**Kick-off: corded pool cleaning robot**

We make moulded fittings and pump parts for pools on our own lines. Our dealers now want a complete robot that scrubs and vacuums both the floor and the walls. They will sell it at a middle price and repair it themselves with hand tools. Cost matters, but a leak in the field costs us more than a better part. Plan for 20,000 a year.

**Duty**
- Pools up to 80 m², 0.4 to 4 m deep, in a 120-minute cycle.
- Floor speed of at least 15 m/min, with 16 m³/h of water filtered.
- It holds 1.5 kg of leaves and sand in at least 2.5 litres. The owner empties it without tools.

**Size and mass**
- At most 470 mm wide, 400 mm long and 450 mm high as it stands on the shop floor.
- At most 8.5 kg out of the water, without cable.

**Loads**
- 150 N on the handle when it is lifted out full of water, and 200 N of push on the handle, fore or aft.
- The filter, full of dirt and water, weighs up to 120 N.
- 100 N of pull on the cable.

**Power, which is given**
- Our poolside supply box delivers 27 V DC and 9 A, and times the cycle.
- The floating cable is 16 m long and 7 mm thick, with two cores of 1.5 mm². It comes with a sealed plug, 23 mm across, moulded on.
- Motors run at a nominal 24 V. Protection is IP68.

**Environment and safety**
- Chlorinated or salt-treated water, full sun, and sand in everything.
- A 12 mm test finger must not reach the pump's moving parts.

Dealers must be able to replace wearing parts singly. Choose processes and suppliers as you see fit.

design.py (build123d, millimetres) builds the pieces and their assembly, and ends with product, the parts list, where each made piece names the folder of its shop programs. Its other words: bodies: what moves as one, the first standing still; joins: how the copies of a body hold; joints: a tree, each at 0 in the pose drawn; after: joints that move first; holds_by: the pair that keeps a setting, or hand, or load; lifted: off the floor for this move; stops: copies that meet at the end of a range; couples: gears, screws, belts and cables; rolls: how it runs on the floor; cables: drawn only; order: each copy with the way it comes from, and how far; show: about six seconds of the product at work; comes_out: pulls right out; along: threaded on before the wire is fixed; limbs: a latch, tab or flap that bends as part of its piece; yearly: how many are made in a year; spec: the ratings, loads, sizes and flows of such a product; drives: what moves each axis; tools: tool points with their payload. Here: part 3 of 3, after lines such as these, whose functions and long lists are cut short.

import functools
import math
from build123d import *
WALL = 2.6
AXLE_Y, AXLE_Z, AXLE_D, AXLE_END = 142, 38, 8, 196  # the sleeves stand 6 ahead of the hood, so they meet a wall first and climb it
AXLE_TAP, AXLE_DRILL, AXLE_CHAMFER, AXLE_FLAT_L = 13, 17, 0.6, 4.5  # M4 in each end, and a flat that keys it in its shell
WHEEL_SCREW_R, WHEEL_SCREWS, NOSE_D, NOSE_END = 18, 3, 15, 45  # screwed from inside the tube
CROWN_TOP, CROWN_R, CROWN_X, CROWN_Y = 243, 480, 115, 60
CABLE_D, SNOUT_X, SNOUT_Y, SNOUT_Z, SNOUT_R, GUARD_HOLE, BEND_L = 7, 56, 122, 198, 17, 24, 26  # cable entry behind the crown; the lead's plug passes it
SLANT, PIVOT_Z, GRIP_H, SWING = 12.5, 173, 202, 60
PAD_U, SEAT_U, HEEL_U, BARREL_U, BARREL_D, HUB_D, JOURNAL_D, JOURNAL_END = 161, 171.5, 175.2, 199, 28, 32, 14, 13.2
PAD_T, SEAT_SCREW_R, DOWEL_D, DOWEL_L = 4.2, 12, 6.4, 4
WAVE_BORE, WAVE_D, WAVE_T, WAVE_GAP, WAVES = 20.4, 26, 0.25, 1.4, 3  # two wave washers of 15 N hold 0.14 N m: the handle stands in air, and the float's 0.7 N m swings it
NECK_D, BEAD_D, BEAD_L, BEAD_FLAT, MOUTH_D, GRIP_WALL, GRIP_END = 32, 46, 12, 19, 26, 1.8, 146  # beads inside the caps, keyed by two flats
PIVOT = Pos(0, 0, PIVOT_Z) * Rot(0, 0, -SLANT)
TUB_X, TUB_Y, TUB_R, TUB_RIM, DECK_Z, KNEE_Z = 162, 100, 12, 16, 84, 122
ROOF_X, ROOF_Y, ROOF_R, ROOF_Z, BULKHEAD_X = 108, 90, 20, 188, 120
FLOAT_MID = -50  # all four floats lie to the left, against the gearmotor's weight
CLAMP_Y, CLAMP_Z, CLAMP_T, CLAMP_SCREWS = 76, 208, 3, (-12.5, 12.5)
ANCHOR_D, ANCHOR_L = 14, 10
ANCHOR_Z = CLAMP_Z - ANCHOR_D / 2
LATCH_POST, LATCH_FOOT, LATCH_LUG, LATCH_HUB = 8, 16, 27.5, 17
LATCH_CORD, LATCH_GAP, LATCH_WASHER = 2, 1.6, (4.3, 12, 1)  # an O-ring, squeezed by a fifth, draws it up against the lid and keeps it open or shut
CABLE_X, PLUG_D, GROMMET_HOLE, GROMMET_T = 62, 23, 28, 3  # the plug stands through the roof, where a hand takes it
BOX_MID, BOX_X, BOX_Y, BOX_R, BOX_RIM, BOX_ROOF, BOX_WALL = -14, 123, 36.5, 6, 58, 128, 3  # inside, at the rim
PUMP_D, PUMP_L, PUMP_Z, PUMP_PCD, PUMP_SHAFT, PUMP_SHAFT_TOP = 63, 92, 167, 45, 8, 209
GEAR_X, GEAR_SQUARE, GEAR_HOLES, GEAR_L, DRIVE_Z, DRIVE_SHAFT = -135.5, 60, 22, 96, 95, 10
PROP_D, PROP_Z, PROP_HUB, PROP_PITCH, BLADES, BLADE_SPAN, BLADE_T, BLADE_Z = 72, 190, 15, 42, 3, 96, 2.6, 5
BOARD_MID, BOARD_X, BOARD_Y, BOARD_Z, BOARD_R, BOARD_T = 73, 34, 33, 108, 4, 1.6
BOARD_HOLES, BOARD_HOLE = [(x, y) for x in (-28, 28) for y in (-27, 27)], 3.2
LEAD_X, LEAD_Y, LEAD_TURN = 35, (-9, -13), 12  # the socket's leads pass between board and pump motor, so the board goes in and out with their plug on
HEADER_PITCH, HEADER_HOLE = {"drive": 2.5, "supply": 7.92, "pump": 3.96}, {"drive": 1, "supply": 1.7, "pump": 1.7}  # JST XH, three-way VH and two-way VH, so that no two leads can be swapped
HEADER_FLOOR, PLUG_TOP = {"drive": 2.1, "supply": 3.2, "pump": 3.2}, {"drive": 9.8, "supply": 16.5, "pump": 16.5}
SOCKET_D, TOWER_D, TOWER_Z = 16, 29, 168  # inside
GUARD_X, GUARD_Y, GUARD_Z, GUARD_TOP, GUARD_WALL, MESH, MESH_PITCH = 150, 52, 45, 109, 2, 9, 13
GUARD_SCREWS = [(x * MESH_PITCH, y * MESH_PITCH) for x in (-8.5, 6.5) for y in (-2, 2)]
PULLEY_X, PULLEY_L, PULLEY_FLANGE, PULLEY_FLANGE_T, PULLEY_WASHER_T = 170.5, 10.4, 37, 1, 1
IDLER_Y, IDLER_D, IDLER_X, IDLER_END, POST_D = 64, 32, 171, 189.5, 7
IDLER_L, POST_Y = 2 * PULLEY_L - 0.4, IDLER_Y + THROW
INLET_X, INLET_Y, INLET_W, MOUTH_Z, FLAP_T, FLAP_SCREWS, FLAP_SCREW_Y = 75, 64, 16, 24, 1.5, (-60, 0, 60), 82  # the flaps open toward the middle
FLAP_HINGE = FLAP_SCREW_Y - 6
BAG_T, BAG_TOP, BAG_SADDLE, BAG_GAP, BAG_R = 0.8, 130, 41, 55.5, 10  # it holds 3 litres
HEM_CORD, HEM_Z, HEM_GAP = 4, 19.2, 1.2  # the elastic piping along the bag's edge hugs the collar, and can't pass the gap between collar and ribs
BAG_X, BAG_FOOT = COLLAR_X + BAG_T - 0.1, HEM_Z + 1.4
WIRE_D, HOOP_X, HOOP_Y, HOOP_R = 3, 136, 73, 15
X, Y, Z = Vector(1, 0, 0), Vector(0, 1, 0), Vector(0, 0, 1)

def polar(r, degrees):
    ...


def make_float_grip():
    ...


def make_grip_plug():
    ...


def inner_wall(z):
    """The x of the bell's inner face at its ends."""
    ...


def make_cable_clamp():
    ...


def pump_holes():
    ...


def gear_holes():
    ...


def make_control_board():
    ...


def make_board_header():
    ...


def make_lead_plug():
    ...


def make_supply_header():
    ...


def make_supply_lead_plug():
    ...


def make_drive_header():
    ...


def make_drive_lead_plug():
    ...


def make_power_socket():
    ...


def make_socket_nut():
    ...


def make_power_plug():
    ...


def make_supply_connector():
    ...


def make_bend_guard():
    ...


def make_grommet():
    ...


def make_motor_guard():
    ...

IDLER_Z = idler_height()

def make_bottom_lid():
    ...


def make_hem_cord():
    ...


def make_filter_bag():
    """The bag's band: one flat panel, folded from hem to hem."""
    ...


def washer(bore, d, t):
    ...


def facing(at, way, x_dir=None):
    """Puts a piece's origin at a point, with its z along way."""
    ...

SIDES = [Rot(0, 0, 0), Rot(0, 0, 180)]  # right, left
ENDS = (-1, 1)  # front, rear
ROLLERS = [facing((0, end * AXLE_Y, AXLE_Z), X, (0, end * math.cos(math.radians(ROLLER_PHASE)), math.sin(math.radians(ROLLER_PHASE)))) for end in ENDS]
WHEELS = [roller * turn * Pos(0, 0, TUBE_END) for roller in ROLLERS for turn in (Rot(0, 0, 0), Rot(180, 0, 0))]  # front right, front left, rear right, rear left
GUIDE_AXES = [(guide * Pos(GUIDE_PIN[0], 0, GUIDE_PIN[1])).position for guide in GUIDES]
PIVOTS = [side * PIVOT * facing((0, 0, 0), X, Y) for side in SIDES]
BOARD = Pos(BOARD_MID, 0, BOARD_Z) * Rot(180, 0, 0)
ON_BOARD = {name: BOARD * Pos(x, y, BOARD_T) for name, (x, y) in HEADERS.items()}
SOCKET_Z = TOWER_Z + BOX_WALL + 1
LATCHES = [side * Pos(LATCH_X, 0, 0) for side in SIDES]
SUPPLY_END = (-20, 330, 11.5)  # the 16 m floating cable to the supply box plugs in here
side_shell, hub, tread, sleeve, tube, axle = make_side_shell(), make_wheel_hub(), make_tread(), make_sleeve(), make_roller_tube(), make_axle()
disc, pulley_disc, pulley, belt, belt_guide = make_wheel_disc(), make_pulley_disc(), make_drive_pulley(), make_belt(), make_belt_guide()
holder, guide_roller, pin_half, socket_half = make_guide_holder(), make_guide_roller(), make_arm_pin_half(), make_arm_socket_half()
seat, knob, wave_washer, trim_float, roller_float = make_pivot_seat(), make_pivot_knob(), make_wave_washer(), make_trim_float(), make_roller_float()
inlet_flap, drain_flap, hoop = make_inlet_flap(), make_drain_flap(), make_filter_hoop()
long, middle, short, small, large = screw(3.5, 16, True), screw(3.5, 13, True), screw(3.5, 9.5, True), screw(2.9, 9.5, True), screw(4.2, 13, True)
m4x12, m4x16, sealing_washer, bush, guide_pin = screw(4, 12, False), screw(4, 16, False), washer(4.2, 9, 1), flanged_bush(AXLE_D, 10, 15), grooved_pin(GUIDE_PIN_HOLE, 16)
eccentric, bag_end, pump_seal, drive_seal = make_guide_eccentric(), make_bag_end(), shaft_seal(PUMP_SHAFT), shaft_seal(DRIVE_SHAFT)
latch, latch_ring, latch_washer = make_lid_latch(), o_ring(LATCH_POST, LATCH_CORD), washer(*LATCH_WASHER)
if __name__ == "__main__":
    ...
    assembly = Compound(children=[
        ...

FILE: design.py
        *[facing((-inner_wall(IDLER_Z), end * POST_Y, IDLER_Z), X) * long for end in ENDS],  # Eccentric screw
        BOARD * make_control_board(),  # Control board-1
        *[BOARD * Pos(x, y, BOARD_T) * small for x, y in BOARD_HOLES],  # Board screw
        ON_BOARD["pump"] * make_board_header(),  # Board header-1
        ON_BOARD["pump"] * make_lead_plug(),  # Lead plug-1
        ON_BOARD["supply"] * make_supply_header(),  # Supply header-1
        ON_BOARD["supply"] * make_supply_lead_plug(),  # Supply lead plug-1
        ON_BOARD["drive"] * make_drive_header(),  # Drive header-1
        ON_BOARD["drive"] * make_drive_lead_plug(),  # Drive lead plug-1
        Pos(CABLE_X, 0, SOCKET_Z - 1) * washer(SOCKET_D + 0.2, 22, 1.2),  # Socket gasket-1
        Pos(CABLE_X, 0, SOCKET_Z) * make_power_socket(),  # Power socket-1
        Pos(CABLE_X, 0, TOWER_Z - 4) * make_socket_nut(),  # Socket nut-1
        Pos(CABLE_X, 0, SOCKET_Z) * make_power_plug(),  # Power plug-1
        Pos(CABLE_X, 0, ROOF_Z - WALL + GROMMET_T) * make_grommet(),  # Grommet-1
        facing((CABLE_X, CLAMP_Y - ANCHOR_L / 2, ANCHOR_Z), Y) * washer(CABLE_D, ANCHOR_D, ANCHOR_L),  # Cable anchor-1
        Pos(CABLE_X, CLAMP_Y, CLAMP_Z) * make_cable_clamp(),  # Cable clamp-1
        *[Pos(CABLE_X + x, CLAMP_Y, CLAMP_Z + CLAMP_T) * long for x in CLAMP_SCREWS],  # Clamp screw
        facing((SNOUT_X, SNOUT_Y, SNOUT_Z), Y) * make_bend_guard(),  # Bend guard-1
        facing(SUPPLY_END, Y) * make_supply_connector(),  # Supply connector-1
        Pos() * make_motor_guard(),  # Motor guard-1
        *[facing((x, y, GUARD_Z), -Z) * short for x, y in GUARD_SCREWS],  # Guard screw
        *[facing((0, end * AXLE_Y, AXLE_Z), X, -Z) * axle for end in ENDS],  # Axle
        *[place * tube for place in ROLLERS],  # Roller tube
        *[place * sleeve for place in ROLLERS],  # Sleeve
        *[Pos(FLOAT_MID, 0, 0) * place * roller_float for place in ROLLERS],  # Roller float
        *[place * hub for place in WHEELS],  # Wheel hub
        *[place * tread for place in WHEELS],  # Tread
        *[place * disc for place in WHEELS[::2]],  # Wheel disc
        *[place * pulley_disc for place in WHEELS[1::2]],  # Pulley disc
        *[place * Pos(0, 0, NOSE_END) * bush for place in WHEELS],  # Roller bush
        *[place * facing((*polar(WHEEL_SCREW_R, 120 * k), 0), -Z) * long for place in WHEELS for k in range(WHEEL_SCREWS)],  # Wheel screw
        *[side * PIVOT * pin_half for side in SIDES],  # Arm pin half
        *[side * PIVOT * socket_half for side in SIDES],  # Arm socket half
        PIVOT * Pos(0, 0, GRIP_H) * make_float_grip(),  # Float grip-1
        PIVOT * facing((GRIP_END, 0, GRIP_H), X) * make_grip_plug(),  # Grip plug-1
        *[place * Pos(0, 0, PAD_U) * seat for place in PIVOTS],  # Pivot seat
        *[place * facing((0, y, PAD_U - PAD_T), -Z) * middle for place in PIVOTS for y in (-SEAT_SCREW_R, SEAT_SCREW_R)],  # Seat screw
        *[place * Pos(0, 0, SEAT_U - 3) * knob for place in PIVOTS],  # Pivot knob
        *[place * Pos(0, 0, BARREL_U + WAVE_GAP / 2) * wave_washer for place in PIVOTS],  # Wave washer
        *[place * Pos(0, 0, SEAT_U) * large for place in PIVOTS],  # Knob screw
        *[place * Pos(0, 0, TUB_RIM - WALL) * latch for place in LATCHES],  # Lid latch
        *[place * Pos(0, 0, LATCH_FOOT + LATCH_GAP / 2) * latch_ring for place in LATCHES],  # Latch ring
        *[place * facing((0, 0, LATCH_FOOT), -Z) * latch_washer for place in LATCHES],  # Latch washer
        *[place * facing((0, 0, LATCH_FOOT - LATCH_WASHER[2]), -Z) * middle for place in LATCHES],  # Latch screw
        Pos() * make_bottom_lid(),  # Bottom lid-1
        *[side * Pos(0, 0, MOUTH_Z) * inlet_flap for side in SIDES],  # Inlet flap
        *[side * Pos(x, FLAP_SCREW_Y, MOUTH_Z + FLAP_T) * small for side in SIDES for x in FLAP_SCREWS],  # Flap screw
        *[Pos(0, end * HOOP_Y, TUB_RIM) * hoop for end in ENDS],  # Filter hoop
        Pos() * make_filter_bag(),  # Filter bag-1
        *[side * facing((BAG_X - BAG_T, 0, 0), X, Y) * bag_end for side in SIDES],  # Bag end
        Pos(0, 0, HEM_Z) * make_hem_cord(),  # Hem cord-1
    ])


# The product

def copies(name, *numbers):
    return [f"{name}-{n}" for n in numbers]


def every(name, count):
    return copies(name, *range(1, count + 1))


def made(name, material, finish, **more):
    return {name: {"folder": name.lower().replace(" ", "_"), "material": material, "finish": finish, **more}}


def bought(what, *names, **more):
    return {name: {"bought": what, **more} for name in names}


def thread(d, pitch, start, end, male=False):
    return {"male": male, "d": d, "pitch": pitch, "from": list(start), "to": list(end)}


def put(names, way=None, travel=30, **more):
    return {"put": [names] if isinstance(names, str) else names, **({"from": list(way), "travel": travel} if way else {}), **more}


def roller_copies(k):
    """The copies that turn with roller k: 1 is the front one."""
    ends = (2 * k - 1, 2 * k)
    return [*[f"{name}-{k}" for name in ("Roller tube", "Sleeve", "Roller float", "Wheel disc", "Pulley disc")], *[c for name in ("Wheel hub", "Tread", "Roller bush") for c in copies(name, *ends)], *copies("Wheel screw", *range(6 * k - 5, 6 * k + 1))]


def wheel_steps(n):
    way, disc = (X, "Wheel disc") if n % 2 else (-X, "Pulley disc")
    steps = [put(f"{name}-{number}", way) for name, number in (("Tread", n), (disc, (n + 1) // 2), ("Roller bush", n))]
    return [put(f"Wheel hub-{n}"), *steps, put(copies("Wheel screw", *range(3 * n - 2, 3 * n + 1)), -way, 35)]


def roller_steps(k):
    return [put(f"Roller tube-{k}"), put(f"Sleeve-{k}", X, 270), put(f"Roller float-{k}", -X, 200), put(f"@wheel {2 * k - 1}", X), put(f"@wheel {2 * k}", -X), put(f"Axle-{k}", X, 400)]


def shell_steps(k):
    out = HANDLE_AXIS * (3 - 2 * k)
    steps = [put(f"Side shell-{k}"), put(f"Pivot seat-{k}", out, 40), put(copies("Seat screw", 2 * k - 1, 2 * k), -out)]
    return steps + [put("Cable peg-1", -X), put("Peg screw-1", X)] * (k == 2)


def guide_steps(k):
    return [put(f"Guide holder-{k}"), put(f"Guide roller-{k}", X if k < 3 else -X, 20), put(f"Guide pin-{k}", Z)]


def lead(colour, *points, d=2.2):
    """A core in the motor box: points with the way that it runs there."""
    return {"d": d, "finish": f"{colour} rubber", "through": [["frame", list(at), list(way)] for at, way in points]}


def plug_top(name, pole):
    """Where pole 1 or 2 leaves a plug on the board."""
    return (ON_BOARD[name] * Pos((pole - 1.5) * HEADER_PITCH[name], 0, PLUG_TOP[name])).position


HANDLE_AXIS = Vector(*polar(1, -SLANT), 0)
PUMP = "brushed DC pump motor 63 mm, 24 V 4.5 A 108 W, 2900 rpm, 0.25 N m, two ball bearings, aluminium face, hard-chromed stainless 316 shaft 8 mm"
GEARMOTOR = "spur gear motor 60 mm, 24 V 1.5 A 36 W, 50:1, 70 rpm, 3 N m, hard-chromed stainless 316 shaft 10 mm with two flats 7 across"
CONNECTOR = "sealed 2-pole keyed connector IP68, 30 V 10 A, panel socket M16 with a push-lock plug moulded on its 2 x 1.5 mm2 lead"
BLACK, WHITE, GREY, STAINLESS = "#141416 plastic", "#eeeef4 plastic", "#a9abab plastic", {"material": "stainless steel 316", "finish": "stainless steel"}
BRUSH_Z, TERMINAL_X = PUMP_Z - PUMP_L - 2, GEAR_X + GEAR_L + 5
BOARD_HEADERS, BOARD_PLUGS = ["Board header-1", "Supply header-1", "Drive header-1"], ["Lead plug-1", "Supply lead plug-1", "Drive lead plug-1"]

product = {
    "name": "Corded pool cleaning robot",
    "yearly": 20000,
    "pieces": {
        **made("Chassis", "ABS", "#202022 plastic"), **made("Hood", "ASA", BLACK), **made("Grille", "ASA", BLACK), **made("Side shell", "ASA", WHITE),
        **made("Cable clamp", "PA6-GF30", "black plastic"), **made("Cable peg", "ASA", BLACK), **made("Guide holder", "ASA", "#45484e plastic"), **made("Guide roller", "TPU", "#45484e plastic"),
        **made("Trim float", "foam", "white foam"), **made("Roller float", "foam", "white foam"), **made("Drain flap", "rubber EPDM", "black rubber"), **made("Inlet flap", "rubber EPDM", "black rubber"),
        **made("Motor box", "PP-GF30", "black plastic"), **made("Box lid", "PP-GF30", "black plastic"), **made("Motor guard", "PP", "#e6e2d4 plastic"),
        **made("Propeller", "PA6-GF30", "#eadfae plastic"), **made("Control board", "FR4", "green"), **made("Pump head", "aluminium 6061-T6", "dark grey anodised aluminium"), **made("Pump guard", "PP-GF30", "black plastic"),
        **made("Drive bush", "acetal (POM)", "white plastic"), **made("Guide eccentric", "PBT-GF30", "black plastic"), **made("Lid latch", "acetal (POM)", BLACK),
        **made("Drive pulley", "acetal (POM)", "white plastic"), **made("Belt guide", "acetal (POM)", "white plastic"), **made("Pulley washer", "stainless steel 316", "stainless steel"),
        **made("Axle", "stainless steel 316", "stainless steel", threads=[thread(4, 0.7, (0, 0, s * AXLE_END), (0, 0, s * (AXLE_END - AXLE_TAP))) for s in (1, -1)]),
        **made("Roller tube", "PVC", GREY), **made("Sleeve", "foam", "#7f7d80 foam"),
        **made("Wheel hub", "ASA", GREY), **made("Tread", "TPU", GREY), **made("Wheel disc", "acetal (POM)", GREY), **made("Pulley disc", "acetal (POM)", GREY),
        **made("Arm pin half", "ASA", BLACK), **made("Arm socket half", "ASA", BLACK), **made("Float grip", "HDPE", WHITE), **made("Grip plug", "HDPE", WHITE),
        **made("Pivot seat", "PBT-GF30", BLACK), **made("Pivot knob", "acetal (POM)", BLACK),
        **made("Bottom lid", "ABS", "#b9bbbb plastic"), **made("Filter hoop", "stainless steel 316", "stainless steel"), **made("Filter bag", "felt", "white felt"), **made("Bag end", "felt", "white felt"),  # polyester needle felt, 70 microns
        **bought("TAPPING 3.5x16", "Hood screw", "Grille screw", "Shell screw", "Peg screw", "Rim screw", "Box screw", "Clamp screw", "Wheel screw", "Eccentric screw", **STAINLESS),
        **bought("TAPPING 3.5x9.5", "Guard screw", **STAINLESS),
        **bought("TAPPING 2.9x9.5", "Drain screw", "Board screw", "Flap screw", **STAINLESS),
        **bought("TAPPING 3.5x13", "Seat screw", "Latch screw", **STAINLESS),
        **bought("TAPPING 4.2x13", "Knob screw", **STAINLESS),
        **bought("ISO7045 M4x12", "Propeller screw", "Pulley screw", **STAINLESS),  # every M4 screw has a locking patch
        **bought("ISO7045 M4x16", "Pump screw", "Gearmotor screw", "Axle screw", **STAINLESS),
        **bought("grooved pin 3 x 16, round head, stainless, ISO 8746", "Guide pin", grams=1.05, **STAINLESS),
        **bought("wave washer 20.4 x 26 x 0.25, three waves, free height 2.4, 15 N as fitted, stainless spring steel", "Wave washer", grams=0.4, flexible=True, material="stainless spring steel 301", finish="stainless steel"),
        **bought("ORING 8x2", "Latch ring", material="rubber EPDM", finish="black rubber"),
        **bought("ORING 54x2.5", "Head ring", material="rubber EPDM", finish="black rubber"),
        **bought("large washer 4.3 x 12 x 1, stainless, ISO 7093", "Latch washer", grams=0.8, **STAINLESS),
        **bought("elastic piping 4 mm, EPDM cord in a polyester sewing tape, joined to a ring", "Hem cord", material="rubber EPDM", finish="black rubber", grams=14),
        **bought("sealing washer M4, 4.2 x 9 x 1, stainless 316 with a bonded EPDM lip", "Sealing washer", grams=0.4, **STAINLESS),
        **bought("O-ring 205 x 3, EPDM 70", "Box gasket", material="rubber EPDM", finish="black rubber", grams=5.5),
        **bought(PUMP, "Pump motor", material="steel", finish="dark grey paint", grams=1110, threads=[thread(4, 0.7, (x, y, 0), (x, y, -10)) for x, y in pump_holes()]),
        **bought(PUMP, "Pump shaft", grams=23, threads=[thread(4, 0.7, (0, 0, PUMP_SHAFT_TOP - PUMP_Z), (0, 0, PUMP_SHAFT_TOP - PUMP_Z - 13))], **STAINLESS),
        **bought(GEARMOTOR, "Gearmotor", material="steel and zinc", finish="zinc steel", grams=980, threads=[thread(4, 0.7, (x, y, 0), (x, y, -12)) for x, y in gear_holes()]),
        **bought(GEARMOTOR, "Drive shaft", grams=45, threads=[thread(4, 0.7, (0, 0, PULLEY_X + 2 * PULLEY_L + GEAR_X), (0, 0, PULLEY_X + 2 * PULLEY_L + GEAR_X - 13))], **STAINLESS),
        **bought("rotary shaft seal 8 x 22 x 7, pressure type for 3 bar, FKM, stainless spring", "Pump seal", material="rubber FKM", finish="black rubber", grams=5),
        **bought("rotary shaft seal 10 x 22 x 7, pressure type for 3 bar, FKM, stainless spring", "Drive seal", material="rubber FKM", finish="black rubber", grams=4.6),
        **bought("flanged plain bush 8 x 10 x 10, flange 15, plastic, for use under water", "Roller bush", material="acetal (POM) with solid lubricant", finish="dark grey plastic", grams=0.55),
        **bought("timing belt HTD 410-5M-9, 9 wide, endless, 82 teeth, polyurethane with aramid cords", "Belt", material="rubber", finish="#d08a2c rubber", grams=13, flexible=True),
        **bought("keyed connector JST VH, 2 poles, 10 A, header with plug", "Board header", "Lead plug", material="PA6", finish="white plastic", grams=0.8),
        **bought("keyed connector JST VH, 3 ways with 2 poles, 10 A, header with plug", "Supply header", "Supply lead plug", material="PA6", finish="white plastic", grams=1.1),
        **bought("keyed connector JST XH, 2 poles, 3 A, header with plug", "Drive header", "Drive lead plug", material="PA6", finish="white plastic", grams=0.25),
        **bought(CONNECTOR, "Power socket", material="PA6", finish="black plastic", grams=9, threads=[thread(SOCKET_D, 1.5, (0, 0, 0), (0, 0, -12), True)]),
        **bought(CONNECTOR, "Power plug", material="PA6", finish="white plastic", grams=12),
        **bought("locknut M16 x 1.5, nylon", "Socket nut", material="PA6", finish="black plastic", grams=1, threads=[thread(SOCKET_D, 1.5, (0, 0, 0), (0, 0, 4))]),
        **bought("flat gasket 16.2 x 22 x 1.2, EPDM", "Socket gasket", material="rubber EPDM", finish="black rubber", grams=0.3),
        **bought("sealed 2-pole keyed cable socket IP68, 30 V 10 A, for the DC supply box", "Supply connector", material="PA6", finish="black plastic", grams=16),
        **bought("strain relief collar 14 x 10, moulded on the 7 mm lead", "Cable anchor", material="PVC", finish="black plastic", grams=1.5),
        **bought("push-in rubber grommet with a tapered lip, for a 28 mm hole, bore 22.7, 3 mm panel", "Grommet", material="rubber EPDM", finish="black rubber", grams=2.2),
        **bought("cable bend guard grommet for a 24 mm hole, 7 mm cable, EPDM", "Bend guard", material="rubber EPDM", finish="black rubber", grams=8),
    },
    "bodies": {
        "frame": ["Chassis-1"],
        "drive shaft": ["Drive shaft-1", *every("Drive pulley", 2), "Pulley washer-1", "Pulley screw-1"],
        "front roller": roller_copies(1),
        "rear roller": roller_copies(2),
        "propeller": ["Pump shaft-1", "Propeller-1", "Propeller screw-1"],
        "handle": [*every("Arm pin half", 2), *every("Arm socket half", 2), "Float grip-1", "Grip plug-1"],
        "filter": ["Bottom lid-1", *every("Inlet flap", 2), *every("Flap screw", 6), *every("Filter hoop", 2), "Filter bag-1", *every("Bag end", 2), "Hem cord-1"],
        **{f"latch {k}": [f"Lid latch-{k}"] for k in (1, 2)},
        **{f"belt guide {k}": [f"Belt guide-{k}"] for k in (1, 2)},
        **{f"wall roller {k}": [f"Guide roller-{k}"] for k in (1, 2, 3, 4)},
    },
    "joins": [
        ["Drive bush-1", "Motor box-1", "press"], ["Pump guard-1", "Pump head-1", "press"],
        ["Grommet-1", "Chassis-1", "snap"], ["Bend guard-1", "Hood-1", "snap"],
        ["Grip plug-1", "Float grip-1", "weld"], ["Hem cord-1", "Filter bag-1", "sew"],
        ["Hem cord-1", "Bottom lid-1", "press"],  # it is stretched over the collar, and the chassis' ribs lock it there
        *[[header, "Control board-1", "solder"] for header in BOARD_HEADERS],
        *[[f"Guide pin-{k}", f"Guide holder-{k}", "press"] for k in (1, 2, 3, 4)],
        *[join for k in (1, 2) for join in (
            [f"Pump seal-{k}", "Pump head-1", "press"], [f"Drive seal-{k}", "Motor box-1", "press"], [f"Bag end-{k}", "Filter bag-1", "sew"],
            [f"Trim float-{k}", "Chassis-1", "press"], [f"Filter hoop-{k}", "Bottom lid-1", "glue"], [f"Arm pin half-{k}", f"Arm socket half-{k}", "weld"],
            [f"Sleeve-{k}", f"Roller tube-{k}", "press"], [f"Roller float-{k}", f"Roller tube-{k}", "press"], [f"Roller bush-{2 * k - 1}", f"Wheel disc-{k}", "press"], [f"Roller bush-{2 * k}", f"Pulley disc-{k}", "press"])],
        *[[f"Tread-{k}", f"Wheel hub-{k}", "press"] for k in (1, 2, 3, 4)],
    ],
    "joints": [
        {"name": "drive", "type": "hinge", "on": "frame", "moves": "drive shaft", "at": [-PULLEY_X, 0, DRIVE_Z], "axis": X},
        *[{"name": f"{name} roller", "type": "hinge", "on": "frame", "moves": f"{name} roller", "at": [0, end * AXLE_Y, AXLE_Z], "axis": X} for name, end in zip(("front", "rear"), ENDS)],
        {"name": "pump", "type": "hinge", "on": "frame", "moves": "propeller", "at": [0, 0, PROP_Z], "axis": Z},
        {"name": "handle", "type": "hinge", "on": "frame", "moves": "handle", "at": [0, 0, PIVOT_Z], "axis": HANDLE_AXIS, "range": [-SWING, SWING], "holds_by": "load"},
        *[{"name": f"latch {k}", "type": "hinge", "on": "frame", "moves": f"latch {k}", "at": place.position + Z * TUB_RIM, "axis": Z, "holds_by": [f"Latch ring-{k}", f"Lid latch-{k}"]} for k, place in enumerate(LATCHES, 1)],
        {"name": "filter", "type": "slide", "on": "frame", "moves": "filter", "at": [0, 0, TUB_RIM], "axis": -Z, "range": [0, BAG_TOP], "after": {"latch 1": 90, "latch 2": 90}, "comes_out": True, "lifted": True, "holds_by": ["Lid latch-1", "Bottom lid-1"]},
        *[{"name": f"belt guide {k}", "type": "hinge", "on": "frame", "moves": f"belt guide {k}", "at": [-(IDLER_X + IDLER_END) / 2, end * IDLER_Y, IDLER_Z], "axis": X} for k, end in enumerate(ENDS, 1)],
        *[{"name": f"wall roller {k}", "type": "hinge", "on": "frame", "moves": f"wall roller {k}", "at": at, "axis": Z} for k, at in enumerate(GUIDE_AXES, 1)],
    ],

    "stops": [{"joint": "handle", "at": end * SWING, "between": ["Arm socket half-1", "Pivot seat-1"]} for end in ENDS],
    "couples": [
        *[{"follows": f"{name} roller", "drive": "drive", "between": [f"Pulley disc-{k}", f"Drive pulley-{k}"], "belt": f"Belt-{k}"} for k, name in enumerate(("front", "rear"), 1)],
        *[{"follows": f"belt guide {k}", "drive": "drive", "between": [f"Belt guide-{k}", f"Drive pulley-{k}"], "belt": f"Belt-{k}", "crossed": True} for k in (1, 2)],  # it runs on the belt's back, so the other way round
    ],
    "limbs": [{"name": f"{name} flap", "of": f"Inlet flap-{k}", "box": [[-INLET_X - 5, INLET_Y - INLET_W, -1], [INLET_X + 5, FLAP_HINGE, FLAP_T + 1]], "at": [0, end * FLAP_HINGE, MOUTH_Z + FLAP_T], "axis": -X * end, "range": [0, 60]} for k, name, end in ((1, "rear", 1), (2, "front", -1))],
    "rolls": {"along": -Y, "wheels": [["front roller", "Sleeve-1"], ["rear roller", "Sleeve-2"]], "driven_by": "front roller"},
    # 70 rpm on 76 mm sleeves is 16.7 m/min; 42 mm of pitch at 2900 rpm and half slip moves 16 m3/h through the 76 mm duct.
    # The jet presses with 7 N, which keeps a roller on a wall against 1 N m. With arms and tubes flooded, the floats leave 2.6 N of weight in water, 0.65 N m of righting and 0.25 N m of list.
    "drives": [
        {"joint": "drive", "by": ["Gearmotor-1", "Drive shaft-1"], "rated": 3, "peak": 3.5, "speed": 420},  # at the bridge's limit of 1.75 A
        {"joint": "pump", "by": ["Pump motor-1", "Pump shaft-1"], "rated": 0.25, "peak": 0.33, "speed": 17400},  # at the comparator's limit of 6 A
    ],
    "tools": [{"on": "Bottom lid-1", "at": [0, 0, TUB_RIM], "payload_kg": 1.5}],
    # Supply: 27 V DC, 9 A, from the 230 V box at the poolside (mains switch, start button and timer; left out), by the blue cable, the sealed plug and J1.
    # 16 m of 2 x 1.5 mm2 leave 24.8 V at the rated 6 A, and 24.1 V at both limits together, 7.8 A. A short or a wrong polarity trips the box's latching cut-out; F1, 8 A, guards against a foreign supply.
    # Rails on the board: 24 V for both motors; 5 V 20 mA from U2 for the controller U4 and the amplifier U6; 3.3 V 4 mA from U3 for the gyroscope U5.
    # Pump motor, 4.5 A and 6 A at its limit: transistor Q1, shunt R1 with its amplifier U6, 10 A plug J2, red and black leads. Gearmotor, 1.5 A and 1.75 A at its limit: bridge U1, shunt R5, 3 A plug J3, white and grey leads.
    # No brake, encoder or fan. The controller reads both currents, reverses at a jam, and stops when the thermistor R13 reads 70 C; switching the box off cuts both drives.
    # At their ratings the pump motor loses 32 W, which its wetted head takes off at 0.5 K/W; the gearmotor's 14 W and the board's 2 W leave through the box's walls, with the air 25 K above the pool.
    # One motor drives both rollers; the gyroscope tells a wall from the floor, and the slanted handle turns the robot on each wall.
    # The lead comes finished. Its plug and anchor pass through the hood's hole before the hood goes on, and the hood lifts off again without the shells.
    "cables": [
        lead("blue", ((CABLE_X, 0, SOCKET_Z + 35), Z), ((CABLE_X, 21, SOCKET_Z + 56), Y), *[((CABLE_X, CLAMP_Y + y, ANCHOR_Z), Y) for y in (-9, 9)], ((SNOUT_X, SNOUT_Y - 2 * WALL, SNOUT_Z), Y), ((SNOUT_X, SNOUT_Y + BEND_L, SNOUT_Z), Y), ((15, 250, 110), -Z), (SUPPLY_END, Y), d=CABLE_D),
        *[lead(colour, *[((CABLE_X + 4 * pole - 6, 0, z), -Z) for z in (SOCKET_Z - 15, BOX_ROOF + LEAD_TURN)], ((LEAD_X + LEAD_TURN, y, BOARD_Z + LEAD_TURN), -X), ((LEAD_X, y, BOARD_Z), -Z), ((plug_top("supply", pole).X - 8, 13, 74), (0.55, 0.85, 0)), (plug_top("supply", pole), Z)) for pole, colour, y in zip((1, 2), ("brown", "blue"), LEAD_Y)],
        lead("red", (plug_top("pump", 1), -Z), ((66, 24, 68), -X), ((30, 22, 68), -X), ((4.5, 22, BRUSH_Z), -X)),
        lead("black", (plug_top("pump", 2), -Z), ((74, 2, 66), (-0.6, -0.8, 0)), ((30, -22, 68), -X), ((4.5, -22, BRUSH_Z), -X)),
        lead("white", (plug_top("drive", 1), -Z), ((40, 14, 65), -X), ((-12, 14, 64), -X), ((-30, 20, 78), Z), ((TERMINAL_X - 1, 20, DRIVE_Z - 2.4), Z), d=1.8),
        lead("grey", (plug_top("drive", 2), -Z), ((42, 6, 63), (-0.9, -0.4, 0)), ((-12, -14, 64), -X), ((-30, -20, 78), Z), ((TERMINAL_X - 1, -20, DRIVE_Z - 2.4), Z), d=1.8),
    ],
    "order": [
        {"group": "board", "steps": [put("Control board-1"), put(BOARD_HEADERS, -Z)]},
        {"group": "motor unit", "steps": [
            put("Motor box-1"),
            put(["Gearmotor-1", "Drive shaft-1"], path=[[57, 0, 0], [0, 0, -90]]), put(copies("Sealing washer", 5, 6, 7, 8), -X), put(every("Gearmotor screw", 4), -X),
            put("Drive seal-1", -X, 60), put("Drive seal-2", -X, 60), put("Drive bush-1", -X, 40),
            put(["Pump motor-1", "Pump shaft-1"], -Z, 160), put("Head ring-1", Z, 50), put("Pump head-1", Z, 50), put(every("Sealing washer", 4), Z), put(every("Pump screw", 4), Z),
            put("Pump seal-1", Z, 50), put("Pump seal-2", Z, 50), put("Pump guard-1", Z, 50),
            put("Socket gasket-1", Z), put("Power socket-1", Z), put("Socket nut-1", -Z, 120),
            put("@board", -Z, 60), put(every("Board screw", 4), -Z, 65), put(BOARD_PLUGS, -Z, 50),
            put("Box gasket-1", -Z), put("Box lid-1", -Z), put(every("Rim screw", 16), -Z)]},
        *[{"group": f"shell {k}", "steps": shell_steps(k)} for k in (1, 2)],
        *[{"group": f"wheel {n}", "steps": wheel_steps(n)} for n in (1, 2, 3, 4)],
        *[{"group": f"roller {k}", "steps": roller_steps(k)} for k in (1, 2)],
        *[{"group": f"guide {k}", "steps": guide_steps(k)} for k in (1, 2, 3, 4)],
        {"group": "handle", "steps": [
            put("Float grip-1"), put("Grip plug-1", HANDLE_AXIS),
            *[put(f"Arm {name} half-{k}", Z.cross(HANDLE_AXIS) * way * (3 - 2 * k), 60) for k in (1, 2) for name, way in (("socket", -1), ("pin", 1))]]},
        {"group": "bag", "steps": [put("Filter bag-1"), put("Bag end-1", X), put("Bag end-2", -X), put("Hem cord-1", -Z)]},
        {"group": "filter", "steps": [put("Bottom lid-1"), put(every("Inlet flap", 2), Z), put(every("Flap screw", 6), Z), put(every("Filter hoop", 2), Z), put("@bag", Z, 140)]},
        put("Chassis-1"), put(every("Guide eccentric", 2), -X), put(every("Eccentric screw", 2), X),
        put("@motor unit", path=[[33.5, 0, 0], [0, 0, -210]]), put(every("Box screw", 4), Z, 60),
        put("Grommet-1", Z), put("Power plug-1", Z, 40), put("Cable anchor-1", Z), put("Cable clamp-1", Z), put(every("Clamp screw", 2), Z),
        put("Propeller-1", Z, 55), put("Propeller screw-1", Z, 45),
        put("Motor guard-1", -Z, 100), put(every("Guard screw", 4), -Z, 45),
        put(every("Trim float", 2), Z), put("Drain flap-1", X), put(copies("Drain screw", 1, 2), X), put("Drain flap-2", -X), put(copies("Drain screw", 3, 4), -X),
        put("@shell 1", X, 90), put(every("Shell screw", 4), X, 45),
        put("@roller 1", -X, 420), put("@roller 2", -X, 420), put("@guide 1", X), put("@guide 2", X), put(copies("Axle screw", 1, 2), X),
        put("Drive pulley-1", -X), put("Belt-1", -X), put("Drive pulley-2", -X), put("Belt-2", -X), put("Pulley washer-1", -X), put("Pulley screw-1", -X), put(every("Belt guide", 2), -X),
        put("@shell 2", -X, 90), put(copies("Shell screw", 5, 6, 7, 8), -X, 45), put("@guide 3", -X), put("@guide 4", -X), put(copies("Axle screw", 3, 4), -X),
        put("Hood-1", Z, 180), put("Bend guard-1", Y), put(every("Hood screw", 4), -Z, 210), put("Grille-1", Z), put(every("Grille screw", 2), Z),
        put("@handle", Z, 100),
        *[put(f"{name}-{k}", HANDLE_AXIS * (3 - 2 * k), 60) for k in (1, 2) for name in ("Wave washer", "Pivot knob", "Knob screw")],
        put("@filter", -Z, 150), *[put(every(name, 2), -Z) for name in ("Lid latch", "Latch ring", "Latch washer", "Latch screw")],
        put("Supply connector-1", Y),
    ],
    "show": [
        {"move": {"pump": 1080, "front flap": 50, "rear flap": 50}, "seconds": 1},
        {"move": {"drive": 540, "pump": 3960, "handle": -50}, "seconds": 2, "steady": True},
        {"move": {"drive": 0, "pump": 6840, "handle": 50}, "seconds": 2, "steady": True},
        {"move": {"pump": 7200, "front flap": 0, "rear flap": 0, "handle": 0}, "seconds": 1},
    ],
    "spec": {
        "grams": 7500,
        "volts": 24, "watts": 144, "ip": 68,
        "loads": [{"on": "Float grip-1", "newtons": 150, "way": Z}, {"on": "Bottom lid-1", "newtons": 120, "way": -Z}, {"on": "Cable anchor-1", "newtons": 100, "way": Y}],  # lifted out full of water, and drawn in by the lead
        "flows": [{"of": "water", "bar": 0.05, "in": [0, 70, 170], "out": [13, 4, CROWN_TOP + 2], "bore": 6}],  # from behind the filter cloth to the grille
    },
}
